We sell consumer electronics by mail order and through stores, and want a foldable camera quadcopter drone for first-time pilots on holiday.
The 2.4 GHz handset, the phone app and the charger exist already; the aircraft does not.

1. Folded, with its propellers on, it fits a carrying case with 320 × 150 × 120 mm of room inside.
2. It takes off from a 500 mm square mat, with the turning propellers inside the mat's edges.
3. Ready to fly, it weighs no more than 500 g.
4. It hovers for 0.3 h on one charge, at 55 W. The battery is 11.1 V nominal, to suit our charger.
5. Full thrust is at least twice the weight.
6. A 1080p camera looks anywhere from level to straight down on command and sends its picture to a phone by WiFi. Rotor vibration must not spoil the picture.
7. It holds its position by satellite and carries lights that can be seen from below.
8. It folds and unfolds by hand. Full motor torque must not fold it in flight.
9. A bad landing puts 22 N upward under any one motor for a moment. Nothing may break.
10. The battery is changed by hand, goes in one way only, and stays in against a 50 N pull.
11. The owner can replace a broken propeller with a screwdriver and can tell clockwise from anticlockwise.
12. It flies in dry weather only.
13. We expect 30,000 a year. It is a cheap product, so assembly must be quick.
14. The maker is a general consumer-goods factory with plastics, metalworking, machining and electronics assembly. Its suppliers cover castings, pressings, rubber, springs, motors, batteries and standard hardware.

---

**Weight, thrust and time in the air**

My opening mass estimate is 385 g. The pieces as detailed add up to about 470 g, so I size on that: 4.6 N, or 1.15 N a rotor in hover. A three-cell 1,500 mAh pack would hold 11.1 × 1.5 = 16.7 Wh, which at 55 W lasts 0.30 h with nothing left over. With a fifth kept in reserve the cells need 0.3 × 55 / (0.8 × 11.1) = 1.86 Ah, so I take 1,900 mAh, at a cost of 27 g. Power is therefore tight, and that favours large, slow propellers.

I choose 156 mm. For equal thrust and efficiency, power goes as one over diameter, so 127 mm propellers would need 1.23 times the shaft power. Hover takes 15 mN·m at 6,300 rpm, which is 9.9 W a rotor, so the smaller size would cost about 9 W in all.

**Folding on two levels**

The motors stand at x ±117, with the front pair 130 mm off the centreline and the rear pair 109 mm. The front discs pass the nose corners with 14 mm to spare. Rigid arms would be 290 mm wide over the motor pods, so they must fold.

If all the arms folded on one level, front and rear would lie end to end. With arms of 121 and 105 mm and 30 mm pods, the hinges would be 256 mm apart and the fuselage about 273 mm long. Two levels let the hinges stand 82 mm apart on a 184 mm fuselage. The rear arms sit 30 mm above the front ones and fold forward first; the front arms then swing back beneath them. The price is a fixed folding order, because a front propeller would strike an open rear arm.

One-piece propellers lose too. Turned across the body, a folded front one would reach 36 + 78 = 114 mm from the centreline, 228 mm in all. Turned along it, it would hit the rear hinge. So each blade pivots 8 mm from the shaft and trails when folded.

**Rotors**

Each rotor has a bought 1806 outrunner of 1,400 rpm/V driving its hub directly. At 6.8 mN·m per ampere, a 6 A limit gives 40 mN·m, 10,300 rpm and about 3 N. Hover needs 15 mN·m against a rating of 20.

A blade weighs about 2.1 g, with its centre 35 mm from the shaft, so at full speed, 1,079 rad/s, it pulls with about 85 N. The 4 mm peg that carries it is moulded on the hub cap and bored for a screw. It sees about 8 MPa in shear over 11 mm². Blades, hubs and caps are glass-filled nylon. One dimple marks a clockwise blade and its pod, two mark the others.

**Hinges that hold themselves open**

The motor's reaction on an arm is at most 0.04 N·m. A plain friction joint giving 0.2 N·m on two faces of 3.9 mm mean radius, at a friction coefficient of 0.2, needs about 130 N of clamping for life, and a rigid clamp loses its force as the plastic creeps. Instead a spring presses an acetal follower on a face cam with about 48 N. The ramp rises 0.07 mm a degree, or 4.0 mm a radian, so the arm is pressed on its stop with 48 × 4.0 = 190 N·mm.

The post is 6 mm across and split at mid-height. The lower half belongs to a glass-filled nylon cam pressed into the body. The upper half belongs to a shoulder cap in front and to the rear trim behind. One 2 mm screw joins them.

A 22 N landing acts 11 mm beyond the motor axis, which gives 22 × 132 = 2,900 N·mm at a front hinge and 22 × 116.4 = 2,560 at a rear one. Each arm is a hollow box of two ABS halves with three screws. Keys beside the hinge carry the couple across the seam.

**The battery as a drawer**

The pack slides out of the tail. Its three cells, 78 × 34 × 8.8 mm each, lie flat on one another. A rib under its nose passes the tail wall only the right way up. Two acetal levers hook into its sides. Each lever's pin stands further out than its hook, so a pull turns the hook inward. The 12° lean of the hook's face eases its release. A 50 N pull puts 25 N on each hook and its 2 mm steel pin. About 6 N of finger pressure starts to free a lever.

**A quiet camera**

A 2 g servo in the camera's tail turns it through 90°. Even all 10 g of camera and carrier on a 17 mm lever is only 1.7 mN·m, against 20 rated. The carrier hangs on four silicone dampers of 0.18 N/mm. Four of them under 10 g ring vertically at about 43 Hz, well below the 105 Hz of hover. Other modes may reach an estimated 67 Hz, which leaves less margin.

**Boards and wires**

The motor controller sits above the battery, with the flight board ahead of it under the power button. The satellite receiver is in the nose with only plastic above its antenna. The video module hangs over vents in the belly. The motor controller and satellite boards each sit on four pegs under two snap hooks of the frame. The shorter hooks, 1 mm thick and 6.35 mm long, give way by 0.5 mm, which strains the ABS by 1.5 × 1 × 0.5 / 6.35² = 1.9%. Four motors at 6 A and 0.5 A for the electronics make 24.5 A, within the 30 A socket and the 40 A protection board.

Three phase wires and two lamp wires run through each arm and round the hinge post at 6.2 mm radius. Folding by 129° unwinds 14 mm, which a loose bow in the body takes up.

**Tooling for 30,000**

Injection moulding suits this volume: it gives thin shells with bosses and hinge posts in one shot. Shells are ABS, but for the rear trim and shoulder caps in a PC/ABS blend, mostly 1.2 mm thick, with 1° of draft outside and 0.5° on ribs. Lenses are polycarbonate. Arms and undercovers need four forms each, because they are handed and the two levels differ. That is the tooling cost of the compact fold. Motors, servo, camera and video modules, cells, connectors, dampers and screws are bought.

**Assembly and repair**

The lower body takes the socket, cams and front arms from above and the latches from the sides, then the frame, the camera from below and the controller board. The rear arms follow and their wires are soldered from above. Then come the other boards, the trim and the cover. Propellers and battery go on last. Four screws from below free the cover. A propeller lifts off after two screws from above, and two more under its hub free the blades. There are 71 screws, which is many for a cheap product.

**Check against the brief**

1. Case: met, about 285 × 135 × 103 mm with the blades trailing.
2. Mat: met, 390 × 416 mm over the discs.
3. Mass: about 470 g by estimate, before wires; to be weighed.
4. Hover: met at 55 W, with 0.8 × 1.9 × 11.1 / 55 = 0.31 h and a fifth kept in reserve; 1,500 mAh cells would give 0.24 h. The 55 W itself is to be tested: the rotors' shafts take 4 × 9.9 = 40 W of it, and the cells allow 0.8 × 1.9 × 11.1 / 0.3 = 56 W in all.
5. Thrust: about 12 N against 4.6 N by estimate; to be tested.
6. Camera: the 90° range is met. A 1080p camera module and a WiFi video module are in; picture quality and the link to the phone are to be tested.
7. Satellite hold and lights: provided for; to be tested in flight.
8. Folding: by hand, met: even three times the detent's 190 N·mm, to allow for friction and the spring's rise, takes only 570 / 105 = 5.4 N at a rear motor. The detent gives 0.19 N·m against 0.04, met.
9. Landing: to be tested. The rear trim's upper hinge post takes an estimated 840 N·mm, about 40 MPa at its root, which is where ABS yields and would keep a small permanent set. The front shoulder caps have the same post and 2,900 / 2,560 = 1.13 times the moment, so about 45 MPa by the same estimate. The trim and both caps are therefore moulded in a PC/ABS blend, which yields at about 55 MPa and costs a little more. A front undercover bears an estimated 42 N for a moment, but only 21 N for good.
10. Battery: hand change and one-way fit are met; the 50 N pull is to be tested.
11. Propellers: met, with four screws to change a blade; dimples tell the hands apart.
12. Dry weather: met; vents and motors are open.
13. Volume: suits moulding. Quick assembly: doubtful with 71 screws and soldered motor wires; to be timed. That count is already eight lower for the snap hooks of the motor controller and satellite boards; the timing has to show whether more must go. The flight board keeps its four, because its inertial sensor must not rattle. Cost: not costed.

Other weak spots:
- A hand that forces an open front arm past its stop overloads the knuckle from about 17 N. This stays open: the undercover's knuckle must be thickened, or the stop moved further out along the arm, before release.
- The pack has the charger's 11.1 V, but the charger's plug and the radio protocols of the handset and app are not known yet. I have to ask the buyer for them before the battery plug, receiver and video module are settled.
- A regulator on the controller board may run hot in still air; to be tested.
- The motors rely on their propellers' wash for cooling; their temperature in hover is to be tested.
- At the ends of their tolerances the pressed cams and latch springs may be loose. Pegs, screw and spring seats then keep them in place.

design.py (build123d, millimetres) builds the pieces and their assembly, and ends with product, the parts list, where each made piece names the folder of its shop programs. Its other words: bodies: what moves as one, the first standing still; joins: how the copies of a body hold; joints: a tree, each at 0 in the pose drawn; stops: copies that meet at the end of a range; followers: pushed along until they touch; springs: their two ends; cables: drawn only; order: each copy with the way it comes from, and how far; show: about six seconds of the product at work; yearly: how many are made in a year; spec: the ratings, loads, sizes and flows of such a product; drives: what moves each axis; tools: tool points with their payload; balances: it walks, flies, swims or balances. Part 1 of 3:

FILE: design.py
import functools
import math
from collections import namedtuple

from build123d import *

# CG033 folding camera quadcopter. The nose points to -x, its left side is -y.

# Moulding
WALL, FRAME_WALL, PACK_WALL = 1.2, 1.25, 1.0
DRAFT, RIB_DRAFT = 1.0, 0.5
SLOPE = math.tan(math.radians(DRAFT))
SHUT = 3  # the lean of a notch's edges, where the mould's halves shut on each other
SHUT_SLOPE = math.tan(math.radians(SHUT))
COVE, ROOT_COVE = 0.6, 0.4  # inside radii between walls, and at the roots of ribs and bosses
GATE_ROOM = 0.6  # clears the stub of a neighbour's gate
GAP = 0.1
SCREW, PILOT, CLEAR, COUNTERBORE = 1.7, 1.4, 2.0, 3.6  # thread-forming shell screws
BOSS, PILLAR, PIN_HOLE = 3.8, 5.8, 2
LEFT, RIGHT = -1, 1
SIDES = (LEFT, RIGHT)

# Fuselage
HALF, TAIL, NOSE = 26.5, 62, -121.5
BELLY, CREASE, SPLIT, RIM = 14, 24, 53.5, 73.8
CROWN = BELLY + 70
FLOOR, DECK = BELLY + WALL, SPLIT + FRAME_WALL
BAND = (-31, 33, 41.5)  # raised band under the seam: from, to, lower edge
CHIN_TOP, CHIN_LOW, CHIN_RIDGE = (-84, HALF, SPLIT), (-70.5, 26, 21), (-80.5, 13, 31)
CHIN_TIP, CHIN_FOOT = (-80, 13, 23), (-64, 13, BELLY)
RECESS_X, RECESS_HALF = -69, 13.2
EYE_Y, EYE_Z, EYE_SIZE, EYE_HEIGHT, EYE_DOME = 20.3, 37, (8.5, 15), 1.8, 32
CHIN_VENT = [(14.8, 23.6), (20.2, 23.2), (14.8, 28.4)]
FEET = {"front": (-52, 19, 12, 9), "rear": (39, 18, 20, 11)}  # x, y, length, width
FOOT_DRAFT, PAD_HEIGHT = 4, 0.6
BELLY_VENTS = [x + 4 * k for x in (-60, 4) for k in range(4)]  # under the video module and the battery
CASE_FRONT, CASE_REAR = (-60, 25), (58, 22.8)
CAP_SCREWS, CASE_PEG, CASE_PEG_D, TRIM_PEG, TRIM_PEG_D = [FEET["front"][:2], (-35, 19)], (42, 23.3), 3.4, (55, 22.9), 5  # they carry the hinges' loads into the frame
SEAM = [(-140, 73), (-63, 73), (-53, 70.3), (-43.3, 67), (-42.9, 70.5), (3, 70.5), (18, 67.5), (28, 67.5), (29.5, RIM), (80, RIM)]
NOSE_WINDOW = (32, 7.4, 63.8)  # width, height, middle
COVER_SCREWS, COVER_SEAT, TAB_Z = [(-100, 24), (-80, 30.5)], 70, 80.5
BRACKETS, BRACKET_T, BRACKET_Z = [(0, 19), (32, 15)], 1.1, 79.8  # under the cover's tongue: x and y of their tips, thickness, underside at the tip
CROWN_ROWS = [(-126, 74, 3), (-108, 78.3, 4.4), (-90, 81.3, 6), (-70, 83.3, 7), (-50, CROWN, 7), (-10, 83.8, 6), (30, 83.2, 6), (68, 81.3, 6)]  # x, height, fall at y = 42
FLANK = [(64, -0.15), (75, 0.05), (77.5, 0.9), (80, 2.7), (83, 6), (87, 11.5)]  # height, inset
TONGUE = [(-135, 45), (-43, 45), (-43, 26.6), (-40.5, 24.4), (8, 21.3, 200), (41.5, 17, 7), (44, 0, 60)]  # x, y, corner radius
INSET_EDGE = [(-135, 45), (-17, 45), (-17, 24.9), (9, 21.6, 40), (22, 22.8, 40), (53, 20.5, 6), (54.5, 0, 80)]
INSET_HEM = [(-20, 78.6), (-16, 78.2), (-7, 75.2), (25, 74.6), (28.5, 76.2), (80, 76.2)]
INSET_THICK, INSET_PEGS = 0.95, [(57, 12)]
SIDE_RIBS, TAIL_RIBS = [-7 + 3.6 * k for k in range(7)], [-12 + 3 * k for k in range(9)]
BUTTON_X, BUTTON_SIZE, BUTTON_TRAVEL = -51, (20, 18), 0.3
BUTTON_SEAT, BUTTON_PLAY = CROWN - 2, 0.4  # the play keeps the cover from pressing the switch

# Folding arms. In an arm's own frame the hinge is the z axis and the beam runs along +x.
HINGE_X, HINGE_Y, FOLD = 41, 36, 129
KNUCKLE_R, KNUCKLE_H, PLAY = 8.5, 14.6, 0.2
POST_D, EAR = 6, 2.2
POST_H = KNUCKLE_H / 2 + PLAY
STOP_FROM, STOP_TO, STOP_H = 5.3, 10, 4  # blocks on the lug that the arm's flank meets; the front shoulder's plain wall has one at its foot
# Detent: a spring round the post presses a follower's two legs on a greased face cam. Open or folded, each leg stands part way
# down a ramp, so it presses the arm on its stop with 0.2 N m and has 7 degrees of ramp in hand
CAM_R, CAM_T, CAM_DEPTH, CAM_BLEND, CAM_PRESS, CAM_PEG = 7.2, 2.7, 1.8, 1, 0.04, (5.6, 2.2)  # the peg's radius from the axis and its diameter
PEG_SLOT = (CAM_PEG[1] + 0.7, CAM_PEG[1] + PLAY)  # length along the radius, width: the disc centres the cam, and the pegs only clock it
RAMP, ENGAGE, VALLEY_LEAD = 0.07, 1.3, (180 - FOLD) / 2  # mm a degree; how deep the legs stand; degrees from a leg to its valley's middle
LEG_RADII, LEG_SPAN, LEG_TIP = (4.3, 7), 56, 12
CUP_D, CUP_BORE, CUP_FLOOR, CUP_TOP = 10.9, 9, (2.5, 3.5), 11
KNUCKLE_FLOOR, LEDGE, SPRING_TOP, THRUST_D = 2, 4.2, KNUCKLE_H - 2.1, 9.2
WIRE_SLOT, SLOT_POST = (80, 246, 4.6, 11.4), (7.95, 1.5)  # angles of its two round ends, heights; those ends' radius from the axis and diameter
WIRE_R, WIRE_EXIT = 6.2, 230  # where the wires go round the follower, and where the body takes them from the open arm
POD_R, POD_DEPTH, MOTOR_SINK, SEAT = 15, 14, 2, 1.6
POD_STEP = (0.3, 1.8)  # the pod's rim stands back so far, so deep
ROOF, ARM_JOINT, SPIGOT = {"front": 2.1, "rear": 1.6}, 7.5, 1.4
TENONS, TENON_L, TENON_Y = [(13.5, 2.4), (31, 1.3)], 5, (4.55, 5.65)  # place and depth of the keys that carry the hinge's couple across the seam
MARKS = {-1: [0], 1: [-1.3, 1.3]}  # one dimple on a clockwise blade and on its pod, two on the others
Arm = namedtuple("Arm", "hinge_x motor z seam pod_top chamfer rows")
# rows: distance from the hinge (negative: back from the motor), half width, bottom, top, edge chamfer
ARMS = {
    "front": Arm(-HINGE_X, (-117, 130), 29, 8.5, 15, 1, [(0, 7, 0, KNUCKLE_H, 0.6), (12, 7, 0, KNUCKLE_H, 0.6), (20, 7, 3, 18, 0.8), (-28, 6.5, 3.4, 18, 0.8), (-24, 6.5, 1.8, 18, 0.8), (-20, 6.7, 1, 16.8, 0.8), (-16, 7.4, 1, 15, 0.8), (-13, 8.8, 1, 15, 0.8), (-10, 10.6, 1, 15, 0.8)]),
    "rear": Arm(HINGE_X, (117, 109), 59, 5.5, 13.5, 2.2, [(0, 7.2, 0, KNUCKLE_H, 0.4), (15, 7.2, 0.8, KNUCKLE_H, 0.6), (24, 7.1, 2.8, 15.5, 0.9), (-21, 6.6, 1.8, 15.5, 2.2), (-16, 7.4, 0.2, 14.2, 1.2), (-13, 8.8, -0.5, 13.5, 0.5), (-10, 10.6, -0.5, 13.5, 0.4)]),
}
INLAY, INLAY_SINK = [(22, 4.3), (33, 3), (77, 3.4), (79, 2)], 0.9
INLAY_SPINE = [(22.3, 4.1, 3.9, 0.1), (29, 3.3, 2, 1.1), (33, 2.9, 2, 1.1), (76, 3.2, 2.5, 0.6), (78.6, 2.1, 1.9, 0.1)]  # place, half widths at foot and top, height
SHOULDER = (-55.5, -31)  # notch of the side wall at the front hinge, at its sill; its edges lean by SHUT
FRONT_LUG = [(-55.4, 25.5), (-54.8, 39.6, 2.5), (-47.6, 45, 5), (-32.2, 45, 8), (-31.2, 25.5)]
CAP_PLAN = [(-55, 26.2), (-46.5, 44.2, 2), (-31.6, 40.5, 2), (-31.6, 26.2)]
REAR_LUG = [(30, 26.8), (31.5, 45.5, 8.5), (50.5, 45.5, 7), (55.6, 37, 3), (55.2, 26.8)]
EAR_PLAN = [(29.8, 26), (30, 46.8, 8), (51, 45.5, 3), (57, 26)]
LUG_PLATE, LUG_SEAT = 2.4, CAM_T + 1.1  # its thickness beside and under the cam
PEG_END = -LUG_SEAT - 0.3  # the cam's pegs end under the lug
LENS_D, LAMP_D, LAMP_Z, LAMP_T, LAMP_PEG = 16, 18, 3.6, 1.0, 6.9

# Motor and propeller, from the motor's underside
MOTOR_R, MOTOR_TOP, SHAFT_D = 11.5, 22.5, 2
MOTOR_BOLTS = [(6 * math.cos(math.radians(a)), 6 * math.sin(math.radians(a))) for a in (45, 135, 225, 315)]  # 4 x M2 on a 12 circle
HUB_TOP, HUB_BOLT, HUB_LENGTH, HUB_WIDTH = 26, 7.4, 26, 10.4
ROOT_T, ROOT_R, PEG_D, PIVOT, SWING = 3.7, 4.5, 4, 8, 110
CAP_Z = HUB_TOP + ROOT_T + PLAY
PROP_R = 390 / 2 - ARMS["rear"].motor[0]
# distance from the pivot, leading edge y and z, trailing edge y and z, camber, thickness in the middle and at the edges
BLADE = [(7.2, ROOT_R, 0, -ROOT_R, 0, 0, ROOT_T, ROOT_T), (10, 6, 0.6, -6.4, -0.6, 0.2, 3, 2.2), (12.8, 7.3, 1.2, -8.8, -1.3, 0.3, 2.3, 1.1), (15.5, 7.9, 1.5, -10.8, -4, 0.7, 1.9, 0.8), (18.5, 8, 1.5, -11.2, -5, 0.9, 1.7, 0.7),
         (42, 6.4, 1.4, -8.9, -3.5, 0.7, 1.5, 0.7), (68.6, 4.6, 1.2, -6.3, -1.6, 0.4, 1.2, 0.7), (PROP_R - PIVOT, 3.6, 1, -5.3, -1.3, 0.3, 1.1, 0.7)]
ROTOR_ANGLE = {("front", LEFT): 134, ("front", RIGHT): 50, ("rear", LEFT): 45, ("rear", RIGHT): 139}

# Camera, from its tilt axis
TILT_AT = (-87, 0, 33)
CAMERA_W, CAMERA_H, FACE_X, NECK_X, CAMERA_END = 20, 19, -17, -6, 13.4
SERVO = (-4, 12, -8.2, 6.8, 8.2)  # x from, to, y from, to, thickness
OUTPUT_D, OUTPUT_FLATS, OUTPUT_END = 4, 3, 11.2
CAMERA_SCREWS = [(6.3, 7), (-6.3, -7)]
SENSOR, RIBBON_W = (15, 10.4, -9.5, -8.3), 8  # the sensor board's width, height and faces; its flat cable, 15 ways at 0.5
YOKE_IN, YOKE_OUT, YOKE_PLATE, YOKE_TOP = 10.3, 12.4, 1.6, SPLIT - 1.2
DAMPERS, DAMPER_BALL, DAMPER_NECK, DAMPER_HEAD, DAMPER_GAP = [(-100, 11.5), (-75, 9.4)], 6, 3.2, 4.6, 5.5  # the carrier hangs on four silicone balls
DAMPER_WALL, DAMPER_FLANGE = 0.4, 1  # a thin, flat bulb between two flanges: the camera rings below the rotors' speed in hover
MODULE_BACK = -7

# Battery and latches
PACK_X, PACK_END, PACK_HALF, PACK_Z, PACK_H = -24, TAIL + 6, 19.5, 21.8, 31.3  # its end stands out of the tail as a grip
PLUG_Z, PACK_SEAM = PACK_Z + PACK_H - 13.25, PACK_Z + PACK_H - 5
PLUG_NOTCH = (7.1, PLUG_Z - 2.6)  # half width and height of its sill
DIRECTOR, WELD_SINK = 0.4, 0.3  # base and height of the ridge on the lid's rim that the weld melts
PACK_KEY = (4, 5.2, 1.8, 24)  # y from, to, height and length of a rib under the nose: upside down it meets the tail wall
CELL, CELL_X, PROTECTION_X = (78, 34, 8.8), 23, -19.05
CONTACTS, BLADE_T, PLUG_GAP = (-5, -2.5, 0, 5), 0.6, 0.5  # the pack ends on its stops, short of the socket's face
GUIDE, GUIDE_TOP, NOSE_PLAY, RAIL_Y, BAY_RIB = (19.9, 21.1), 35, 0.15, 12, 0.9
PACK_STOP_TOP = PLUG_Z - 2  # the pack's nose meets its stops at this height
MOUTH = PACK_HALF - 0.05  # half the width of the tail wall's opening, at its sill, where the pack's draft has drawn it in by 0.23
SOCKET_SCREW, SOCKET_Z, SOCKET_TOP = (-30, RAIL_Y), PLUG_Z - 3.5, PLUG_Z + 3.5
LATCH_AT, LATCH_SIZE = (21.5, 32), (31, 14)  # the pad's middle: x, z
LATCH_BACK, LATCH_FACE, LATCH_EYE_H = 26, 28, 7
LATCH_PIN, LATCH_TURN, LATCH_SPRING_X = (8, 23.2), 7, 19.5  # the pin stands ahead of the ribs, so a push on any of them lifts the hook
LATCH_PIN_L, LATCH_PIN_HEAD = 14, (3.2, 0.6)  # length under the head; the head keeps the latch down on its boss
LATCH_PIN_FOOT = LATCH_AT[1] + LATCH_EYE_H / 2 + PLAY - LATCH_PIN_L  # the floor of its hole sets the latch's end play
LATCH_SPRING = (5, 0.5, LATCH_BACK - GUIDE[1])  # outside, wire, fitted length
HOOK_TIP, HOOK_LEAN, HOOK_PLAY, LATCH_TOE = (-5, 18.3), math.tan(math.radians(12)), 0.2, -8.5  # a pull on the pack still draws the hook in
REST_WEB_X, GUSSET_TOE = LATCH_TOE - 3.5, FLOOR + 5  # the web behind the latch's rest; where the gusset of its pin's boss meets the rail
BUTTRESS = (24.2, LATCH_AT[1] - LATCH_EYE_H / 2 - 0.3)  # of the spring's seat: outer edge and top, clear of the pressed pad and of the eye's way in

# Boards: middle x, underside z, length, width, thickness, screw pitch along and across
Board = namedtuple("Board", "x z length width thick pitch_x pitch_y")
ESC = Board(21, 60, 60, 42, 1.0, 53, 35)
FLIGHT = Board(-39, 64, 54, 36, 1.0, 47, 29)
GPS = Board(-89, 65, 37, 37, 1.0, 30, 30)
VIDEO = Board(-57, 48, 20, 30, 1.0, 0, 25)
SNAPPED, SNAP = [(ESC, 4), (GPS, 7)], (4, 1, 0.5)  # boards on pegs under two hooks, and how far behind their middles these stand; a hook's width, thickness and reach
# Where wires meet the boards, from each board's middle
PHASE_PADS, PHASE_Y, SUPPLY_PADS = (4.2, 12, 19.8), 18.8, [(-26.5, -2.2), (-26.5, -9.4)]
PHASE_COLOURS, TIE_HOLES, TIE_HOLE = ("white", "red", "black"), [(20, -2), (20, 2)], 2.2
ESC_PLUG, GPS_PLUG, LAMP_PADS = (-26.5, 7), (14.5, 0), [(-5.6, -1.2), (-5.6, 1.2)]
FLIGHT_PLUGS = {"ESC": (23.5, 0), "GPS": (-23.5, 0), "servo": (-15.5, -14.5), "video": (-15, 14.5), "antenna": (2, -16)}
LAMP_PLUGS = {"front": (10, 14.5), "rear": (16.5, 14.5)}
BARO_AT, PATCH_FEED = (-2, 13), (2, 0)
VIDEO_RIBBON, VIDEO_PLUG = (-4, 0), (5, 3.5)
WIRE_WAY = (-43, 12)  # slot in the deck for a front arm's wires
LEAD_WAY, TRUNK_WAY = (-95, 0, 6, RIBBON_W + 4), (-29.5, 0, 9, 10)  # holes for the camera's and the battery's leads: x, y, length, width
SWITCH_H, SWITCH_STEM = 7.3, (2.4, 3)  # the square end of its plunger: side, length
BARO_CAP = FLIGHT.z + FLIGHT.thick + 4  # end of the tube on the cover that holds dry foam on the barometer
DECK_WINDOWS = [(10, 0, 24, 40), (39, 0, 26, 29), (VIDEO.x, 0, 18, 20), (-14.5, 0, 15, 23)]  # x, y, length, width
BUNDLE_Z, BUNDLE_H = 7.85, 6.1  # the middle and the height of an arm's five wires
ARM_TIE = (24, 3.1, 8.9)


def polar(r, angle):
    return r * math.cos(math.radians(angle)), r * math.sin(math.radians(angle))


def sided(points, side):
    return [(x, y * side, *rest) for x, y, *rest in points]


def both(points):
    return sided(points, LEFT) + sided(points, RIGHT)


def closed(half):
    """A symmetric outline from its right half, which ends on the middle plane."""
    return half + sided(half[-2::-1], LEFT)


def sense(points):
    """1 for an anticlockwise outline, -1 for a clockwise one."""
    return 1 if sum(a[0] * b[1] - a[1] * b[0] for a, b in zip(points, points[1:] + points[:1])) > 0 else -1


def post(x, y, root, tip, d, draft=RIB_DRAFT):
    """A round boss or core pin, d across at its root and narrowing towards its tip."""
    h, plane = abs(tip - root), Plane((x, y, root), z_dir=(0, 0, math.copysign(1, tip - root)))
    return Solid.make_cone(d / 2, d / 2 - h * math.tan(math.radians(draft)), h, plane) if draft else Solid.make_cylinder(d / 2, h, plane)


def prism(points, root, tip, draft=RIB_DRAFT, inset=0.0, plane=Plane.XY):
    """A polygon, drawn in by inset at its root and narrowing towards its tip."""
    turn = sense(points)

    def ring(z, by):
        corners = []
        for a, b, c in zip(points[-1:] + points[:-1], points, points[1:] + points[:1]):
            m, n = (Vector(p[1] - q[1], q[0] - p[0]).normalized() * turn for p, q in ((a, b), (b, c)))
            corners.append(plane.from_local_coords(Vector(*b, z) + (m + n) * (by / (1 + m.dot(n)))))
        return corners

    low, high = ring(root, inset), ring(tip, inset + abs(tip - root) * math.tan(math.radians(draft)))
    walls = [[low[k - 1], low[k], high[k], high[k - 1]] for k in range(len(low))]
    return Solid(Shell([Face(Wire.make_polygon(corners)) for corners in [low, high, *walls]])).fix()


def rounded(points, root, tip, draft=0.0, inset=0.0):
    """The same for an outline whose corners may have a radius."""
    with BuildPart() as solid:
        with BuildSketch(Plane.XY.offset(root)) as plan:
            Polygon(*[p[:2] for p in points[::sense(points)]], align=None)
            for x, y, radius in (p for p in points if len(p) > 2):
                fillet(plan.vertices().sort_by_distance((x, y, 0))[0], radius)
            if inset:
                offset(amount=-inset, kind=Kind.INTERSECTION)
        extrude(amount=tip - root, taper=draft)
    return solid.part


def block(x0, x1, y0, y1, root, tip, draft=RIB_DRAFT, inset=0.0, plane=Plane.XY):
    return prism([(x0, y0), (x1, y0), (x1, y1), (x0, y1)], root, tip, draft, inset, plane)


def under(profile, floor=-20):
    """All that lies below a line in the side view."""
    return prism([*profile, (profile[-1][0], floor), (profile[0][0], floor)], -120, 120, 0, plane=Plane.XZ)


def slant(a, b, c, side=RIGHT):
    """The plane of a facet of the lower body, facing outward."""
    a, b, c = (Vector(x, y * side, z) for x, y, z in (a, b, c))
    normal = (b - a).cross(c - a)
    return Plane(a, z_dir=normal if normal.dot(a - Vector(-10, 0, 35)) > 0 else -normal)


def inside_corners(part, where=lambda at, way: True, bend=49.5):
    """The edges at which two faces meet in an inside corner of over bend degrees. where: picks them by their middle and direction."""
    sides = {}
    for face in part.faces():
        for edge in face.edges():
            sides.setdefault(edge, []).append((face, edge % 0.5))
    found = []
    for edge, pair in sides.items():
        at, way = edge @ 0.5, pair[0][1]
        if len(pair) == 2 and where(at, way):
            first, second = (face.normal_at(at) for face, _ in pair)
            if first.get_angle(second) > bend and first.cross(second).dot(way) < 0:
                found.append(edge)
    return found


def footed(part, floor):
    """A rib or boss with rounded roots, on a thin plate that is to lie in the floor."""
    box = part.bounding_box()
    whole = (part + block(box.min.X - 1, box.max.X + 1, box.min.Y - 1, box.max.Y + 1, floor, floor - 0.4, 0)).solid()
    return whole.fillet(ROOT_COVE, inside_corners(whole, lambda at, way: at.Z < floor + GAP or abs(way.Z) > 0.5))


def board_screws(board):
    return sorted({(board.x + i * board.pitch_x / 2, j * board.pitch_y / 2) for i in SIDES for j in SIDES})


def arm_length(end):
    return math.dist(ARMS[end].motor, (ARMS[end].hinge_x, HINGE_Y))


def hand(end, side):
    """+1 where the arm folds anticlockwise, seen from above."""
    return -side if end == "front" else side


def heading(end, side):
    arm = ARMS[end]
    return math.degrees(math.atan2((arm.motor[1] - HINGE_Y) * side, arm.motor[0] - arm.hinge_x))


def cam_angle(end, side):
    return heading(end, side) - hand(end, side) * VALLEY_LEAD


def pack_draft(z):
    """How far the battery tray's walls stand back at that height."""
    return (PACK_SEAM - z) * math.tan(math.radians(RIB_DRAFT))


def fold_stops(end, side):
    """Outlines of the two blocks that end an arm's swing, open and folded."""
    arm, turn = ARMS[end], hand(end, side)
    flank, outward = arm.rows[0][1] - SLOPE * arm.seam, math.copysign(1, arm.hinge_x)
    root = (FRONT_LUG[0][1] if end == "front" else REAR_LUG[0][1] + 0.2) * side

    def beside(angle, along, across):
        (a, b), (c, d) = polar(along, heading(end, side) + turn * angle), polar(across, heading(end, side) + turn * (angle + 90))
        return arm.hinge_x + a + c, HINGE_Y * side + b + d

    spread = [beside(0, STOP_FROM, -flank), beside(0, STOP_TO, -flank), beside(0, STOP_TO - 0.4, -flank - 2.4), *[(arm.hinge_x + outward * x, root) for x in (13.8, 11)]]
    near, far = beside(FOLD, STOP_FROM, flank), beside(FOLD, STOP_TO - 0.5, flank)
    return spread, [near, far, (far[0], root), (near[0], root)]


def hinge_post(x, y, root, way):
    """Half of a hinge's post, with a lead-in at its tip."""
    half = post(x, y, root, root + way * POST_H, POST_D)
    return half.chamfer(0.4, None, [half.edges().sort_by(Axis.Z)[-1 if way > 0 else 0]])


# ---------------------------------------------------------------- lower body


@functools.cache
def tub(inset):
    """The lower body's faceted hull; with an inset, the room in it."""
    waist = HALF - (SPLIT - CREASE) * SLOPE
    facets = [
        ((0, HALF, SPLIT), (1, HALF, SPLIT), (0, waist, CREASE)),
        ((0, waist, CREASE), (1, waist, CREASE), (0, 23.6, BELLY)),
        ((TAIL, 0, SPLIT), (TAIL, 1, SPLIT), (TAIL - 30 * SLOPE, 0, SPLIT - 30)),
        ((TAIL, HALF - 2, SPLIT), (TAIL - 2, HALF, SPLIT), (TAIL - 30 * SLOPE, waist - 2, SPLIT - 30)),
        ((TAIL, 0, 17.5), (TAIL, 1, 17.5), (59, 0, BELLY)),
        (CHIN_TIP, CHIN_FOOT, (CHIN_FOOT[0], HALF, BELLY)),
    ]
    with BuildPart() as hull:
        add(block(-95, 70, -30, 30, SPLIT + bool(inset), BELLY + inset, DRAFT, inset))
        for side in SIDES:  # the chin's two facets meet in a valley
            ahead = block(-120, -40, 0, 40 * side, 0, 60, 0)
            for facet in ((CHIN_TOP, CHIN_LOW, CHIN_RIDGE), (CHIN_TIP, CHIN_LOW, CHIN_RIDGE)):
                ahead = ahead.split(slant(*facet, side).offset(-inset), Keep.TOP)
            add(ahead, mode=Mode.SUBTRACT)
        for facet in facets:
            for side in SIDES:
                split(bisect_by=slant(*facet, side).offset(-inset), keep=Keep.BOTTOM)
        add(block(-110, RECESS_X, -RECESS_HALF - 0.4, RECESS_HALF + 0.4, 10, SPLIT + 2, RIB_DRAFT, -inset), mode=Mode.SUBTRACT)
    return hull.part


def on_cheek(side):
    """The seat of a cheek lens on the chin's slanted face."""
    face = slant(CHIN_TOP, CHIN_LOW, CHIN_RIDGE, side)
    at = face.intersect(Axis((0, EYE_Y * side, EYE_Z), (1, 0, 0)))
    return Plane(at, x_dir=Vector(0, 0, 1).cross(face.z_dir), z_dir=face.z_dir)


def tub_notches():
    """Open to the top: the battery's mouth with its keyway, and the two shoulders."""
    sill = ARMS["front"].z - PLAY
    mouth = block(TAIL - 3, TAIL + 9, -MOUTH, MOUTH, PACK_Z - GAP, SPLIT + 2, -SHUT) & block(TAIL - 1.8, TAIL + 20, -30, 30, PACK_Z - GAP, SPLIT + 2, -RIB_DRAFT)
    shoulders = [block(*SHOULDER, 23 * side, 50 * side, sill, SPLIT + 2, -SHUT) & block(-70, -20, 24 * side, 60 * side, sill, SPLIT + 2, -RIB_DRAFT) for side in SIDES]
    return [mouth, block(TAIL - 2.5, TAIL + 9, PACK_KEY[0] - 0.8, PACK_KEY[1] + 0.8, PACK_Z - PACK_KEY[2] - 0.5, PACK_Z, -5), *shoulders]


def shoulder_span(z, play=0.0):
    """From where to where a shoulder's notch reaches at that height."""
    flare = (z - ARMS["front"].z + PLAY) * SHUT_SLOPE - play
    return SHOULDER[0] - flare, SHOULDER[1] + flare


def foot_outline(end, side):
    x, y, length, width = FEET[end]
    return [(x + i * a, y * side + j * b) for i, j, order in ((1, 1, 1), (-1, 1, -1), (-1, -1, 1), (1, -1, -1)) for a, b in ((length / 2, width / 2 - 1.4), (length / 2 - 1.4, width / 2))[::order]]


def tub_pockets():
    """Cored from below: feet, hinge lugs and the screws' counterbores."""
    front, rear = ARMS["front"].z - PLAY, ARMS["rear"].z - PLAY
    cores = []
    for side in SIDES:
        for x, y, length, width in FEET.values():
            hollow = block(x - length / 2, x + length / 2, y * side - width / 2, y * side + width / 2, -1, BELLY, RIB_DRAFT, WALL + 0.8)
            cores.append(hollow.fillet(COVE, [edge for edge in hollow.edges() if edge.center().Z > 0]))
        for plan, low, z, way in ((FRONT_LUG, 22, front, -1), (REAR_LUG, 43, rear, 1)):
            cam_seat = block(way * (HINGE_X - 12), way * (HINGE_X + CAM_R + WALL), 20 * side, 50 * side, z - LUG_SEAT, z, -RIB_DRAFT)
            cores.append(rounded(sided(plan, side), low, z - LUG_PLATE, RIB_DRAFT, WALL) - cam_seat)
        for (x, y), top in ((CASE_FRONT, SPLIT), (CASE_REAR, SPLIT), *((at, front + 2 * POST_H) for at in CAP_SCREWS)):
            cores.append(Location((x, y * side, 0), (0, 0, -90 * side)) * post(0, 0, top - 1.5, 5, COUNTERBORE, -RIB_DRAFT))
        x, y = CASE_REAR  # open to the side where the flank draws in and would leave a feather edge
        cores.append(block(x - COUNTERBORE / 2, x + COUNTERBORE / 2, y * side, 28 * side, 5, CREASE - 2))
    return cores


def cam_pocket(end, side):
    """The hinge's cam is pressed into it, past a lead-in."""
    x, y, z, d = ARMS[end].hinge_x, HINGE_Y * side, ARMS[end].z - PLAY, 2 * CAM_R - CAM_PRESS
    return post(x, y, z - CAM_T, z, d, 0) + post(x, y, z - 0.5, z + GAP, d, -25)


def peg_slots(end, side):
    """Two radial slots through the floor of the cam's pocket."""
    with BuildPart() as slots:
        with BuildSketch(Plane((ARMS[end].hinge_x, HINGE_Y * side, ARMS[end].z - PLAY - CAM_T))):
            with PolarLocations(CAM_PEG[0], 2, start_angle=cam_angle(end, side)):
                SlotOverall(*PEG_SLOT)
        extrude(amount=CAM_T - LUG_SEAT - GAP)
    return slots.part


def latch_window(side):
    """With a bevel for the finger round its rear end."""
    (x, z), (half, high) = LATCH_AT, (v / 2 for v in LATCH_SIZE)
    ring = lambda y, aft, up, down: Wire.make_polygon([(a, y * side, b) for a, b in ((x + 1, z - high + down), (x + half + aft, z - high + down), (x + half + aft, z + high + up), (x + 1, z + high + up))])
    bevel = Solid.make_loft([ring(25.3, 0.2, 0.2, 4), ring(26.6, 3.4, 1.8, 2)], ruled=True) + block(x + 1, x + half + 3.4, z - high + 2, z + high + 1.8, -26.6 * side, -70 * side, -DRAFT, plane=Plane.XZ)
    return block(x - half, x + half, z - high, z + high, -24.5 * side, -70 * side, -DRAFT, -0.4, Plane.XZ) + bevel


def side_grooves(side):
    """Two style lines along the flank: low on the band, and on the crease."""
    lines = [([(BAND[0] + 6, 42.5), (BAND[1] - 6, 42.5), (BAND[1] - 4.2, 44.2), (BAND[1] - 3.7, 43.7), (BAND[1] - 5.7, 41.8), (BAND[0] + 6, 41.8)], 26.3),
             ([(-29, 24.2), (-29, 24.9), (4, 24.9), (4, 24.2)], 25.7), ([(39, 24.2), (39, 24.9), (46, 24.9), (49, 27.5), (49.5, 27), (46.3, 24.2)], 25.7)]
    return [prism(line, -floor * side, -45 * side, -DRAFT, plane=Plane.XZ) for line, floor in lines]


def chin_holes():
    """Along x: a seat for each cheek lens and the triangular air inlets."""
    seats = [Solid.make_cylinder(2.5, 40, Plane(on_cheek(side).origin + (4, 0, 0), z_dir=(-1, 0, 0))) for side in SIDES]
    return seats + [prism([(y * side, z) for y, z in CHIN_VENT], -72, -116, 0, plane=Plane.YZ) for side in SIDES]


def bay_ribs(side):
    """The battery's rail runs on, as a buttress, to the socket's boss; the front stop spans from it to the side wall."""
    floor, rail, (x, y) = FLOOR - 0.2, ((RAIL_Y - BAY_RIB / 2) * side, (RAIL_Y + BAY_RIB / 2) * side), SOCKET_SCREW
    stop = PACK_X + pack_draft(PACK_STOP_TOP) - 0.02
    # a tapered guide centres the pack's nose before the contacts meet, and is the latch's rest; a web ties its end to the side wall
    nose = PACK_HALF - pack_draft(GUIDE_TOP) + NOSE_PLAY
    guide = [(stop - 0.5, nose), (PACK_X + 9, nose, 20), (HOOK_TIP[0] - 1.3, GUIDE[0] + 0.2), (HOOK_TIP[0] - 1.3, GUIDE[1]), (LATCH_TOE - 1.5, GUIDE[1], 10), (PACK_X + 9, nose + BAY_RIB, 20), (stop - 0.5, nose + BAY_RIB)]
    with BuildPart() as ribs:
        add(block(PACK_X - 0.5, TAIL - 0.8, *rail, PACK_Z - GAP, floor, -RIB_DRAFT))
        add(block(x, PACK_X - 0.5, *rail, SOCKET_Z - 0.3, floor, -RIB_DRAFT))
        add(post(x, y * side, SOCKET_Z, floor, BOSS, -RIB_DRAFT))
        add(block(stop - BAY_RIB, stop, rail[0] - side, HALF * side, PACK_STOP_TOP, floor, -RIB_DRAFT))
        add(rounded(sided(guide, side), GUIDE_TOP, floor, -RIB_DRAFT))
        add(block(REST_WEB_X - BAY_RIB / 2, REST_WEB_X + BAY_RIB / 2, (GUIDE[0] + 0.6) * side, HALF * side, LATCH_AT[1] + 1, floor, -RIB_DRAFT))
    return ribs.part


def spring_seat(side):
    """The latch spring's seat, cranked out to end the latch's travel and tied to the rear lug's post. Two ribs round the spring widen, below the latch, to buttresses on the side wall."""
    floor, x, turn, pad_end = FLOOR - 0.2, LATCH_SPRING_X, math.radians(LATCH_TURN), LATCH_AT[0] + LATCH_SIZE[0] / 2
    crank = LATCH_PIN[1] + (LATCH_BACK - LATCH_PIN[1]) * math.cos(turn) - (pad_end - LATCH_PIN[0]) * math.sin(turn) - 0.04
    face = [(x - 4.5, GUIDE[1]), (x + 3, GUIDE[1]), (x + 10, crank), (pad_end + 1, crank), (CASE_PEG[0], crank + 0.7)]
    with BuildPart() as seat:
        add(prism(sided(face + [(a, b - BAY_RIB) for a, b in face[::-1]], side), GUIDE_TOP, floor, -RIB_DRAFT))
        for at, top in ((x - 3.2, LATCH_AT[1] + 1.5), (x, LATCH_AT[1] - 2.7)):
            add(block(at - BAY_RIB / 2, at + BAY_RIB / 2, (GUIDE[1] - 0.5) * side, BUTTRESS[0] * side, top, floor, -RIB_DRAFT))
        add(block(x - 5, x + 2, (GUIDE[1] + 0.9) * side, HALF * side, BUTTRESS[1], GUIDE_TOP, -RIB_DRAFT), mode=Mode.SUBTRACT)
    return seat.part


def pin_gusset(side):
    """Under the pack, from its rail to the latch pin's boss, which the spring pushes outward."""
    floor, (x, y), top = FLOOR - 0.2, LATCH_PIN, PACK_Z - 0.5
    outline = [(RAIL_Y, floor), (y - 1.5, floor), (y - 1.5, top), (PACK_HALF, top), (RAIL_Y, GUSSET_TOE)]
    return block(x - BAY_RIB / 2, x + BAY_RIB / 2, 0, y * side, PACK_Z, BELLY, -RIB_DRAFT) & prism([(a * side, z) for a, z in outline], x - 2, x + 2, 0, plane=Plane.YZ)


def tub_posts(side):
    """Along the wall: the case screws' pillars, the latch pin's boss, and the rib behind the rear lug."""
    floor, (x, y) = FLOOR - 0.2, CASE_PEG
    posts = [(CASE_FRONT, SPLIT, PILLAR), (CASE_REAR, SPLIT, PILLAR), (LATCH_PIN, LATCH_AT[1] - LATCH_EYE_H / 2 - GAP, 4.2)]
    return [*(Location((a, b * side, 0), (0, 0, -90 * side)) * post(0, 0, top, floor, d, -RIB_DRAFT) for (a, b), top, d in posts),
            block(CASE_REAR[0], TAIL, CASE_REAR[1] * side, HALF * side, SPLIT, floor, -RIB_DRAFT),
            block(x - 1.2, x + 1.2, (y - 1.1) * side, HALF * side, SPLIT - 0.3, floor, -RIB_DRAFT)]


def make_lower_body():
    front, rear = ARMS["front"].z - PLAY, ARMS["rear"].z - PLAY
    cap = front + 2 * POST_H
    with BuildPart() as inner:
        for side in SIDES:
            add([bay_ribs(side), *tub_posts(side)])
        add(tub(WALL / 2), mode=Mode.INTERSECT)
    with BuildPart() as body:
        add(tub(0))
        add(tub(WALL), mode=Mode.SUBTRACT)
        add(inner.part)
        root = lambda at, way: at.Z < BELLY + 4 or abs(way.Z) > 0.3
        fillet(inside_corners(body.part, lambda at, way: root(at, way) and at.X > PACK_X - 0.5 and abs(at.Y) > RAIL_Y, 35), COVE)  # beside the battery's rails
        fillet(inside_corners(body.part, root, 35), COVE)
        for side in SIDES:
            pillars = [post(x, y * side, cap, FLOOR - 0.2, PILLAR, -RIB_DRAFT) for x, y in CAP_SCREWS]
            add([footed(spring_seat(side), FLOOR) & tub(WALL / 2), *(footed(piece, FLOOR) for piece in (pin_gusset(side), *pillars))])
            add(post(CASE_PEG[0], CASE_PEG[1] * side, SPLIT + 1, FLOOR - 0.2, CASE_PEG_D, -RIB_DRAFT) & tub(WALL / 2))  # a peg into the frame
            add(prism([(BAND[0] + 0.8, SPLIT), (BAND[0] + 1.2, BAND[2] + 4), (BAND[0] + 6, BAND[2]), (BAND[1] - 2, BAND[2]), (BAND[1], SPLIT)], -25.6 * side, -28 * side, 0, plane=Plane.XZ) & block(-40, 40, -27, 27, SPLIT, 30, DRAFT))
            add([prism(foot_outline(end, side), BELLY + 0.5, PAD_HEIGHT, FOOT_DRAFT) for end in FEET])
        fillet(inside_corners(body.part, lambda at, way: at.Z < BELLY + GAP and abs(at.Y) < 22), COVE)  # the feet, but for their flush outer sides
        add(tub_notches(), mode=Mode.SUBTRACT)
        for side in SIDES:
            pillar = post(CASE_FRONT[0], CASE_FRONT[1] * side, SPLIT, CREASE + 1, 7.2)
            add(pillar.fillet(0.8, [pillar.edges().sort_by(Axis.Z)[0]]) - tub(0.7 * WALL))
            # front shoulder: lug, front wall and a wall behind the knuckle
            add(rounded(sided(FRONT_LUG, side), front, front - 4.5, DRAFT))
            add(prism(sided([(SHOULDER[0] - 1.1, 24.9), (SHOULDER[0] - 1.1, 26), (-54.85, 26), (-51.4, 34.6), (-50, 34), (-53.7, 24.9)], side), front, cap))
            add(block(-35.5, SHOULDER[1] + 1.2, 24.8 * side, 26.2 * side, front - 0.2, cap))
            # rear lug on its gusset
            add(post(CASE_PEG[0], CASE_PEG[1] * side, SPLIT + 1, SPLIT + 3.5, CASE_PEG_D, 5))
            gusset = prism([(20 * side, 43), (27 * side, 45), (38 * side, 52), (50 * side, 52.5), (50 * side, 60), (20 * side, 60)], 20, 60, 0, plane=Plane.YZ)
            add(rounded(sided([(x, 25.6 if y < 27 else y, *r) for x, y, *r in REAR_LUG], side), SPLIT, 43, DRAFT) & gusset)
            add(rounded(sided(REAR_LUG, side), SPLIT, rear, DRAFT))
            for end, z in (("front", front), ("rear", rear)):
                add([prism(outline, z, z + STOP_H, 2 * DRAFT) for outline in fold_stops(end, side)])
                # the cam's pocket, with a hole for the hinge screw and slots for the cam's pegs
                x, y = ARMS[end].hinge_x, HINGE_Y * side
                add(cam_pocket(end, side), mode=Mode.SUBTRACT)
                add([post(x, y, z, z - LUG_SEAT - GAP, 2.2, 0), peg_slots(end, side)], mode=Mode.SUBTRACT)
            add(latch_window(side) & block(0, 45, 24.75 * side, 30 * side, 20, 45, 0), mode=Mode.SUBTRACT)
            add(side_grooves(side), mode=Mode.SUBTRACT)
            add(post(LATCH_PIN[0], LATCH_PIN[1] * side, LATCH_AT[1], LATCH_PIN_FOOT, PIN_HOLE, 0), mode=Mode.SUBTRACT)
        add(tub_pockets(), mode=Mode.SUBTRACT)
        fillet(inside_corners(body.part, lambda at, way: at.X > REAR_LUG[0][0] + 1 and abs(at.Y) > REAR_LUG[0][1] + 1 and (at.Z < SPLIT - 1 or SPLIT + 1 < at.Z < rear - CAM_T - GAP or abs(at.Z - rear + LUG_PLATE) < GAP)), COVE)  # inside the rear lugs
        add([post(x, y, SPLIT, 40, CLEAR, 0) for x, y in both([CASE_FRONT, CASE_REAR, *CAP_SCREWS])], mode=Mode.SUBTRACT)
        add([post(x, y, SOCKET_Z, SOCKET_Z - 6, PILOT) for x, y in both([SOCKET_SCREW])], mode=Mode.SUBTRACT)
        add([block(x - 0.8, x + 0.8, -8, 8, BELLY + 2, BELLY - 1) for x in BELLY_VENTS], mode=Mode.SUBTRACT)
        add(chin_holes(), mode=Mode.SUBTRACT)
    return body.part


def make_foot_pad(end):
    """A silicone plug with a sole."""
    x, y, length, width = FEET[end]
    outline = [(a - x, b - y) for a, b in foot_outline(end, RIGHT)]
    with BuildPart() as pad:
        add(prism(outline, PAD_HEIGHT, 0, 10, 1.1))
        add(prism(outline, PAD_HEIGHT, PAD_HEIGHT + 2.5, RIB_DRAFT, WALL + 0.6))
    return pad.part


def make_cheek_lens():
    with BuildPart() as lens:
        with BuildSketch():
            SlotOverall(EYE_SIZE[1], EYE_SIZE[0], rotation=90)
        extrude(amount=EYE_HEIGHT + 1, taper=3)
        with Locations((0, 0, EYE_HEIGHT - EYE_DOME)):
            Sphere(EYE_DOME, rotation=(0, 90, 0), mode=Mode.INTERSECT)
        add(post(0, 0, 0, -1.2, 2.6, 3))
    return lens.part


def make_shoulder_cap(side):
    """The upper lug of a front hinge, with a tongue that fills the wall's notch and is clamped inside the body."""
    z = ARMS["front"].z + KNUCKLE_H + PLAY
    with BuildPart() as cap:
        add(rounded(sided(CAP_PLAN, side), z, z + EAR, 6))
        chamfer([edge for edge in cap.edges().group_by(Axis.Z)[-1] if abs(edge.center().Y) > 28], 0.9)
        add(block(*shoulder_span(z, GAP), (CAP_SCREWS[0][1] - 3.2) * side, 26.7 * side, z, z + EAR, DRAFT))
        add(hinge_post(-HINGE_X, HINGE_Y * side, z, -1))
        add(post(-HINGE_X, HINGE_Y * side, z - POST_H, z + 0.4, 1.65), mode=Mode.SUBTRACT)
        add([post(x, y * side, z, z + EAR, CLEAR, 0) for x, y in CAP_SCREWS], mode=Mode.SUBTRACT)
    return cap.part


def latch_dot(side):
    return pin_y(LATCH_AT[0], LATCH_AT[1] - 5.4, (LATCH_FACE - 0.7) * side, 45 * side, 1.3)


def make_latch(side):
    """The lever that holds the battery: a ribbed pad outside; eye, spring peg and a hooked arm with a toe behind the wall."""
    (x, z), (pin, y), (tip_x, tip_y) = LATCH_AT, LATCH_PIN, HOOK_TIP
    x0, x1, high, rest = x - LATCH_SIZE[0] / 2, x + LATCH_SIZE[0] / 2, LATCH_SIZE[1] / 2, GUIDE[1] + 0.04
    pad = [(x0, LATCH_BACK), (x0, LATCH_FACE - 0.8), (x0 + 1.5, LATCH_FACE), (x1 - 1.5, LATCH_FACE), (x1, LATCH_FACE - 0.8), (x1, LATCH_BACK)]
    hook = [(LATCH_TOE, rest), (tip_x - (rest - tip_y) * HOOK_LEAN, rest), HOOK_TIP, (tip_x + 0.8, tip_y), (tip_x + 4.2, 20.3), (pin - 3, 20.3), (pin, y - 2), (pin, y + 1), (pin - 3.5, 22.8), (tip_x, 22.8), (LATCH_TOE, 22.4)]
    web = [(pin - 1.4, y), (pin + 1.8, y), (pin + 4, y + 1), (LATCH_SPRING_X - 3.4, LATCH_BACK - 1), (LATCH_SPRING_X - 3.4, LATCH_BACK + 0.5), (pin - 1.4, LATCH_BACK + 0.5)]
    with BuildPart() as latch:
        for way in (1, -1):
            add(prism(sided(pad, side), z, z + way * high))
            add([prism(sided(outline, side), z, z + way * (LATCH_EYE_H / 2 - 0.2)) for outline in (hook, web)])
            add(post(pin, y * side, z, z + way * LATCH_EYE_H / 2, 4.2))
            add([block(rib - 0.5, rib + 0.5, (LATCH_FACE - 0.5) * side, (LATCH_FACE + 0.45) * side, z, z + (2.9 if way > 0 else -4.5)) for rib in (x - 7.2 + 2.4 * k for k in range(7))])
        peg = pin_y(LATCH_SPRING_X, z, (LATCH_BACK - 1.5) * side, (LATCH_BACK + 0.3) * side, LATCH_SPRING[0] - 2 * LATCH_SPRING[1] + 0.06)  # the spring grips it
        add(peg.chamfer(0.4, None, [peg.edges().sort_by(Axis.Y)[0 if side > 0 else -1]]))
        add(block(x - 8, x + 0.5, 25 * side, 29 * side, z + 3.8, z + high + 1, -DRAFT), mode=Mode.SUBTRACT)
        add(prism([(x0 - 1, z + high - 3), (x0 + 3, z + high + 1), (x0 - 1, z + high + 1)], -30, 30, 0, plane=Plane.XZ), mode=Mode.SUBTRACT)
        add(prism([(x1 + 1, z - high + 4), (x1 - 4, z - high - 1), (x1 + 1, z - high - 1)], -30, 30, 0, plane=Plane.XZ), mode=Mode.SUBTRACT)
        add([latch_dot(side), post(pin, y * side, z - 5, z + 5, PIN_HOLE + PLAY, 0)], mode=Mode.SUBTRACT)
    return latch.part


# ---------------------------------------------------------------- frame, cover and trim


def waistline(z, inset, tip, corner, shoulder, half, round_=5):
    """The plan of frame and lid: bowed nose, straight cheeks, a scoop for each folded pod, straight waist."""
    o, w, end = inset, half - inset, TAIL + half - HALF - inset
    tip, corner, shoulder = (tip + o, 0), (corner[0] + 0.7 * o, corner[1] - o), (shoulder[0] - 0.5 * o, shoulder[1] - o)
    scoop_end = (-54, w)
    scoop = (0.56 * shoulder[0] + 0.44 * scoop_end[0], 0.27 * shoulder[1] + 0.73 * w)
    bend = (end - 0.3 * round_, w - 0.3 * round_)
    p = lambda point, side: (point[0], point[1] * side, z)
    edges = [Edge.make_three_point_arc(p(corner, LEFT), p(tip, RIGHT), p(corner, RIGHT)), Edge.make_line(p((end, w - round_), LEFT), p((end, w - round_), RIGHT))]
    for s in SIDES:
        edges += [Edge.make_line(p(corner, s), p(shoulder, s)), Edge.make_three_point_arc(p(shoulder, s), p(scoop, s), p(scoop_end, s)),
                  Edge.make_line(p(scoop_end, s), p((end - round_, w), s)), Edge.make_three_point_arc(p((end - round_, w), s), p(bend, s), p((end, w - round_), s))]
    return Wire(edges)


NOSE_LOW, NOSE_TOP = (-112.5, (-98.5, 35.5), (-74.8, 35.5)), (NOSE, (-108, 38.5), (-75.8, 38.5))  # tip, corner, shoulder
HALF_TOP = HALF + (73 - SPLIT) * SLOPE


@functools.cache
def hull(inset):
    """The frame's flared hull; with an inset, the room in it."""
    rings = []
    for z in (SPLIT + inset, 76 + bool(inset)):
        f = (z - SPLIT) / (73 - SPLIT)
        mix = lambda a, b: a + (b - a) * f
        rings.append(waistline(z, inset, mix(NOSE_LOW[0], NOSE_TOP[0]) + 0.1 * inset, *[tuple(map(mix, NOSE_LOW[k], NOSE_TOP[k])) for k in (1, 2)], mix(HALF, HALF_TOP), 3.5))
    return Solid.make_loft(rings, ruled=True)


@functools.cache
def lid(inset):
    """The skin that cover and trim share; with an inset, the room under it."""
    rings = []
    for k, (z, by) in enumerate(FLANK):
        (z0, by0), (z1, by1) = FLANK[max(k - 1, 0)], FLANK[min(k + 1, len(FLANK) - 1)]
        lean = math.atan2(by1 - by0, z1 - z0)
        rings.append(waistline(z - inset * math.sin(lean), by + inset * math.cos(lean), *NOSE_TOP, HALF_TOP, 3.5 + 0.5 * max(by, 0)))
    arches = []
    for x, z, fall in CROWN_ROWS:
        a, b = (x, -42, z - fall - inset), (x, 42, z - fall - inset)
        arches.append(Wire([Edge.make_three_point_arc(a, (x, 0, z - inset), b), *Wire.make_polygon([b, (x, 42, 55), (x, -42, 55), a], close=False).edges()]))
    return Solid.make_loft(rings, ruled=True) & Solid.make_loft(arches)


def nose_opening(margin=0.0, draft=0.0):
    w, h, z = NOSE_WINDOW
    return block(-w / 2, w / 2, z - h / 2, z + h / 2, -108, -160, -draft, -margin, Plane.YZ)


def frame_notches():
    """The rear arms' wires come in here."""
    return [block(HINGE_X - 7.5, HINGE_X + 3.5, 24 * side, 30 * side, 62, 78, -SHUT) for side in SIDES]

def frame_pockets():
    """Cored from below: the cover screws' counterbores, the case screws' pilots, the pegs' holes and the rooms of the camera's dampers."""
    return ([post(x, y, COVER_SEAT - 1.5, SPLIT - 1, COUNTERBORE, -RIB_DRAFT) for x, y in both(COVER_SCREWS)]
            + [post(x, y, SPLIT - 1, SPLIT + 5.5, PILOT) for x, y in both([CASE_FRONT, CASE_REAR])]
            + [post(x, y, SPLIT - 1, SPLIT + 4, CASE_PEG_D + 0.25) for x, y in both([CASE_PEG])]
            + [post(x, y, YOKE_TOP + DAMPER_GAP, SPLIT - 1, DAMPER_BALL + 1.2, -DRAFT) for x, y in both(DAMPERS)])


def snap_hooks(board, shift):
    """Two hooks on the deck that snap over a board's edges."""
    (width, thick, reach), x = SNAP, board.x + shift
    edge, top = board.width / 2 + GAP, board.z + board.thick + GAP
    nose = edge - GAP - reach
    outline = [(edge, DECK - 0.3), (edge, top), (nose, top), (nose, top + 0.3), (edge + 0.3, top + 1.5), (edge + thick, top + 1.5), (edge + thick, DECK - 0.3)]
    return [prism([(y * side, z) for y, z in outline], x - width / 2, x + width / 2, 0, plane=Plane.YZ) for side in SIDES]


def snap_slots(board, shift):
    """Through the deck under the hooks' noses, for the mould's cores."""
    (width, _, reach), x, edge = SNAP, board.x + shift, board.width / 2 + GAP
    return [block(x - width / 2, x + width / 2, (edge - reach - 2 * GAP) * side, edge * side, DECK + 0.5, SPLIT - 0.5, 0) for side in SIDES]


def make_frame():
    cap_top, floor = ARMS["front"].z + KNUCKLE_H + PLAY + EAR, DECK - 0.3
    with BuildPart() as inner:
        for board in (ESC, FLIGHT, GPS):
            add([post(x, y, board.z, floor, BOSS, -RIB_DRAFT) for x, y in board_screws(board)])
        add([post(x, y, COVER_SEAT + 0.8, floor, COUNTERBORE + 2 * WALL, -RIB_DRAFT) for x, y in both(COVER_SCREWS)])
        for at, height, d in ((CASE_FRONT, 6.7, BOSS + 1.2), (CASE_REAR, 6.7, BOSS + 2.6), (CASE_PEG, 5.4, CASE_PEG_D + 3)):
            add([post(x, y, SPLIT + height, floor, d, -RIB_DRAFT) for x, y in both([at])])
        add([post(x, y, YOKE_TOP + DAMPER_GAP + YOKE_PLATE, floor, DAMPER_BALL + 3.2, -DRAFT) for x, y in both(DAMPERS)])
        for side in SIDES:
            # a socket for the trim's peg, webbed to the tail wall
            x, y = TRIM_PEG
            add(post(x, y * side, RIM, floor, TRIM_PEG_D + 3, -RIB_DRAFT))
            add(block(x, TAIL + 1, (y - 2.2) * side, (y - 0.3) * side, RIM - 0.3, floor, -RIB_DRAFT))
            add(block(HINGE_X + 5.2, HINGE_X + 6.4, (ESC.width / 2 + 0.7) * side, 27 * side, RIM - 0.3, floor, -RIB_DRAFT))  # stiffens the notch's edge
            for x, top in ((-33, 70.5), (-2, 70.5)):  # ribs that locate the trim
                add(block(x - 0.7, x + 0.7, 23.6 * side, 27 * side, top - 0.3, floor, -RIB_DRAFT))
                add(block(x - 0.7, x + 0.7, 23.6 * side, 25.2 * side, top - 0.3, top + 1.2))
        add(hull(WALL / 2), mode=Mode.INTERSECT)
    with BuildPart() as frame:
        add(hull(0))
        add(hull(FRAME_WALL), mode=Mode.SUBTRACT)
        add(under(SEAM), mode=Mode.INTERSECT)
        fillet(inside_corners(frame.part, lambda at, way: at.Z < DECK + GAP), COVE)
        add(inner.part)
        for side in SIDES:
            add(block(*shoulder_span(SPLIT, PLAY), -30, 30, SPLIT, cap_top + GAP, SHUT) & block(-70, -20, 25 * side, 26.45 * side, SPLIT, cap_top + GAP, DRAFT))  # fills the shoulder's notch
            for x, y in CAP_SCREWS:  # bosses, ribbed to each other and to the wall
                add(post(x, y * side, cap_top, SPLIT, BOSS, -RIB_DRAFT))
                add(block(x - 0.7, x + 0.7, y * side, 25.6 * side, cap_top + 0.3, SPLIT, -RIB_DRAFT))
            add(block(CAP_SCREWS[0][0], x, (y - 0.7) * side, (y + 0.7) * side, cap_top + 0.3, SPLIT, -RIB_DRAFT))
        add([post(x, y, VIDEO.z + VIDEO.thick, SPLIT, BOSS, -RIB_DRAFT) for x, y in board_screws(VIDEO)])
        fillet(inside_corners(frame.part, lambda at, way: abs(at.Z - DECK) < GAP and (abs(at.Y) < 20 and at.X < 50 or at.X < -70)), ROOT_COVE)  # the bosses that stand free
        for x0, x1 in ((HINGE_X + 4, HINGE_X + 8), (TRIM_PEG[0], TAIL - 2)):  # the ribs at the tail
            fillet(inside_corners(frame.part, lambda at, way: abs(way.Z) > 0.5 and at.Z > SPLIT + 8 and x0 < at.X < x1), ROOT_COVE)
        fillet(inside_corners(frame.part, lambda at, way: at.Z < SPLIT + GAP and (at.Z > SPLIT - GAP or abs(way.Z) > 0.5) and abs(at.Y) < 26), ROOT_COVE)
        add(frame_notches() + frame_pockets(), mode=Mode.SUBTRACT)
        add(nose_opening(GAP, DRAFT), mode=Mode.SUBTRACT)
        add([post(x, y, FLIGHT.z, FLIGHT.z - 5, PILOT) for x, y in board_screws(FLIGHT)], mode=Mode.SUBTRACT)
        for board, shift in SNAPPED:
            add([post(x, y, board.z - 0.2, board.z + board.thick + 0.4, CLEAR - PLAY, 5) for x, y in board_screws(board)])
            add(snap_hooks(board, shift))
            add(snap_slots(board, shift), mode=Mode.SUBTRACT)
        for points, z, depth in ((both(CAP_SCREWS), cap_top, 6), (board_screws(VIDEO), VIDEO.z + VIDEO.thick, 4.7)):
            add([post(x, y, z, z + depth, PILOT) for x, y in points], mode=Mode.SUBTRACT)
        add([post(x, y, SPLIT, YOKE_TOP + DAMPER_GAP + YOKE_PLATE, DAMPER_NECK, 0) for x, y in both(DAMPERS)], mode=Mode.SUBTRACT)
        add([post(x, y, COVER_SEAT, SPLIT - 1, CLEAR, 0) for x, y in both(COVER_SCREWS)], mode=Mode.SUBTRACT)
        add([post(x, y, COVER_SEAT, COVER_SEAT + 1, BOSS + PLAY, -10) for x, y in both(COVER_SCREWS)], mode=Mode.SUBTRACT)
        add([post(*peg, RIM, DECK, TRIM_PEG_D + PLAY) - post(*screw, SPLIT + 6.7, SPLIT, BOSS, -RIB_DRAFT) for peg, screw in zip(both([TRIM_PEG]), both([CASE_REAR]))], mode=Mode.SUBTRACT)
        # ways for the arms' wires, the battery leads and the camera's leads, to the video module's sockets, and for air
        ways = [*both([(*WIRE_WAY, 3.6, 8)]), TRUNK_WAY, LEAD_WAY, *DECK_WINDOWS]
        add([block(x - a / 2, x + a / 2, y - b / 2, y + b / 2, DECK + 0.5, SPLIT - 0.5) for x, y, a, b in ways], mode=Mode.SUBTRACT)
    return frame.part


def make_nose_window():
    with BuildPart() as window:
        add((hull(0.25) - hull(FRAME_WALL + 0.6)) & nose_opening())
        add((hull(FRAME_WALL + 0.03) - hull(FRAME_WALL + 1.15)) & nose_opening(1.5))  # gluing flange
    return window.part


def button_outline(margin, z):
    return Wire.make_ellipse(BUTTON_SIZE[0] / 2 + margin, BUTTON_SIZE[1] / 2 + margin, Plane((BUTTON_X, 0, z)))


def cover_tabs(top=TAB_Z):
    """Two tabs reach under the trim."""
    return [block(39, 46.5, 4 * side, 9 * side, TAB_Z - WALL, top, 0) for side in SIDES]


def make_top_cover():
    with BuildPart() as cover:
        add(lid(0))
        add(lid(WALL), mode=Mode.SUBTRACT)
        add(under(SEAM), mode=Mode.SUBTRACT)
        add(cover_tabs(TAB_Z + WALL))
        add(rounded(closed(TONGUE), 60, 90), mode=Mode.INTERSECT)
        for x, y in both(COVER_SCREWS):
            add(post(x, y, COVER_SEAT, 85, BOSS, -RIB_DRAFT) & lid(WALL / 2))
            add(post(x, y, COVER_SEAT, COVER_SEAT + 5.3, PILOT), mode=Mode.SUBTRACT)
        add(cover_tabs())
        x, y = FLIGHT.x + BARO_AT[0], BARO_AT[1]
        add((post(x, y, BARO_CAP, 85, 5, -RIB_DRAFT) & lid(WALL / 2)) - post(x, y, BARO_CAP, 85, 3))
        # a seat for the button's flange
        add(Solid.extrude(Face(button_outline(1.6, BUTTON_SEAT)), (0, 0, 1.2)))
        add(Solid.extrude(Face(button_outline(0.2, CROWN - 3)), (0, 0, 5)), mode=Mode.SUBTRACT)
    return cover.part


def tail_vents():
    return [block(50.3, 53, y - 0.7, y + 0.7, 87, 78) for y in TAIL_RIBS]


def tongue_room():
    """The room of the cover's tongue in the trim, down to the brackets."""
    return rounded(closed(TONGUE), 60, 90, inset=-GAP) - lid(WALL + GAP)


def cover_bracket(x, tip, side):
    """A gusset on the trim's flank that carries the edge of the cover's tongue."""
    rib = block(x - BRACKET_T / 2, x + BRACKET_T / 2, tip * side, 30 * side, RIM + 0.5, 85, -RIB_DRAFT)
    return (rib.split(Plane((x, tip * side, BRACKET_Z), z_dir=(0, side, 1))) & lid(WALL / 2)) - tongue_room()


def make_rear_trim():
    with BuildPart() as trim:
        add(lid(0))
        for side in SIDES:
            add(rounded(sided(EAR_PLAN, side), RIM, RIM + EAR, 12))
        add(lid(WALL), mode=Mode.SUBTRACT)
        add(under(SEAM), mode=Mode.SUBTRACT)
        add(rounded(closed(TONGUE), 60, 90, inset=-GAP), mode=Mode.SUBTRACT)
        fillet(inside_corners(trim.part, lambda at, way: at.Z > RIM + EAR + 1, 20), COVE)  # under the crown's edge
        add(block(47.8, 48.9, -30, 30, RIM + 0.5, 85, -RIB_DRAFT) & lid(WALL / 2))  # ties the two ears
        x, y = TRIM_PEG
        add(block(x - 1.3, x - 0.2, 1 - y, y - 1, RIM + 0.5, 85, -RIB_DRAFT) & lid(WALL / 2))  # ties the two pegs
        fillet(inside_corners(trim.part, lambda at, way: 47 < at.X < x + 1 and abs(at.Y) < 26), ROOT_COVE)
        for side in SIDES:
            x, y = TRIM_PEG[0], TRIM_PEG[1] * side  # a hollow peg, webbed to the ear
            add(post(x, y, RIM - 4, 85, TRIM_PEG_D - 0.07, -RIB_DRAFT) & lid(WALL / 2))
            add(block(x - 1, x + 1, y, 30 * side, RIM, 85, -RIB_DRAFT) & lid(WALL / 2))
            add(block(EAR_PLAN[0][0] - 4, EAR_PLAN[0][0] + 4, 24.4 * side, 30 * side, RIM, 85, -RIB_DRAFT) & lid(WALL / 2))  # backs the ear's front root
            add(post(x, y, RIM - 4, RIM + 3.5, TRIM_PEG_D - 2.4), mode=Mode.SUBTRACT)
            add(hinge_post(HINGE_X, HINGE_Y * side, RIM, -1))
            add(post(HINGE_X, HINGE_Y * side, RIM - POST_H, RIM + 0.4, 1.65), mode=Mode.SUBTRACT)
        add([cover_bracket(x, tip, side) for x, tip in BRACKETS for side in SIDES])
        add(tail_vents(), mode=Mode.SUBTRACT)
        add([post(x, y, 77, 86, 1.9, 0) for x, y in both(INSET_PEGS)], mode=Mode.SUBTRACT)
    return trim.part


def inset_ribs():
    return [block(x - 0.8, x + 0.8, -45, 45, 73, 76.8, 4) for x in SIDE_RIBS]


def make_trim_inset():
    """The raised horseshoe on the trim, with a row of ribs along each leg."""
    with BuildPart() as inset:
        add(lid(-INSET_THICK - 0.03))
        add(lid(-0.03), mode=Mode.SUBTRACT)
        add(under(INSET_HEM), mode=Mode.SUBTRACT)
        add(rounded(closed(INSET_EDGE), 60, 90), mode=Mode.SUBTRACT)
        add(inset_ribs(), mode=Mode.SUBTRACT)
        add([post(x, y, 78.4, 86, 1.7, 0) & lid(-0.5) for x, y in both(INSET_PEGS)])
    return inset.part
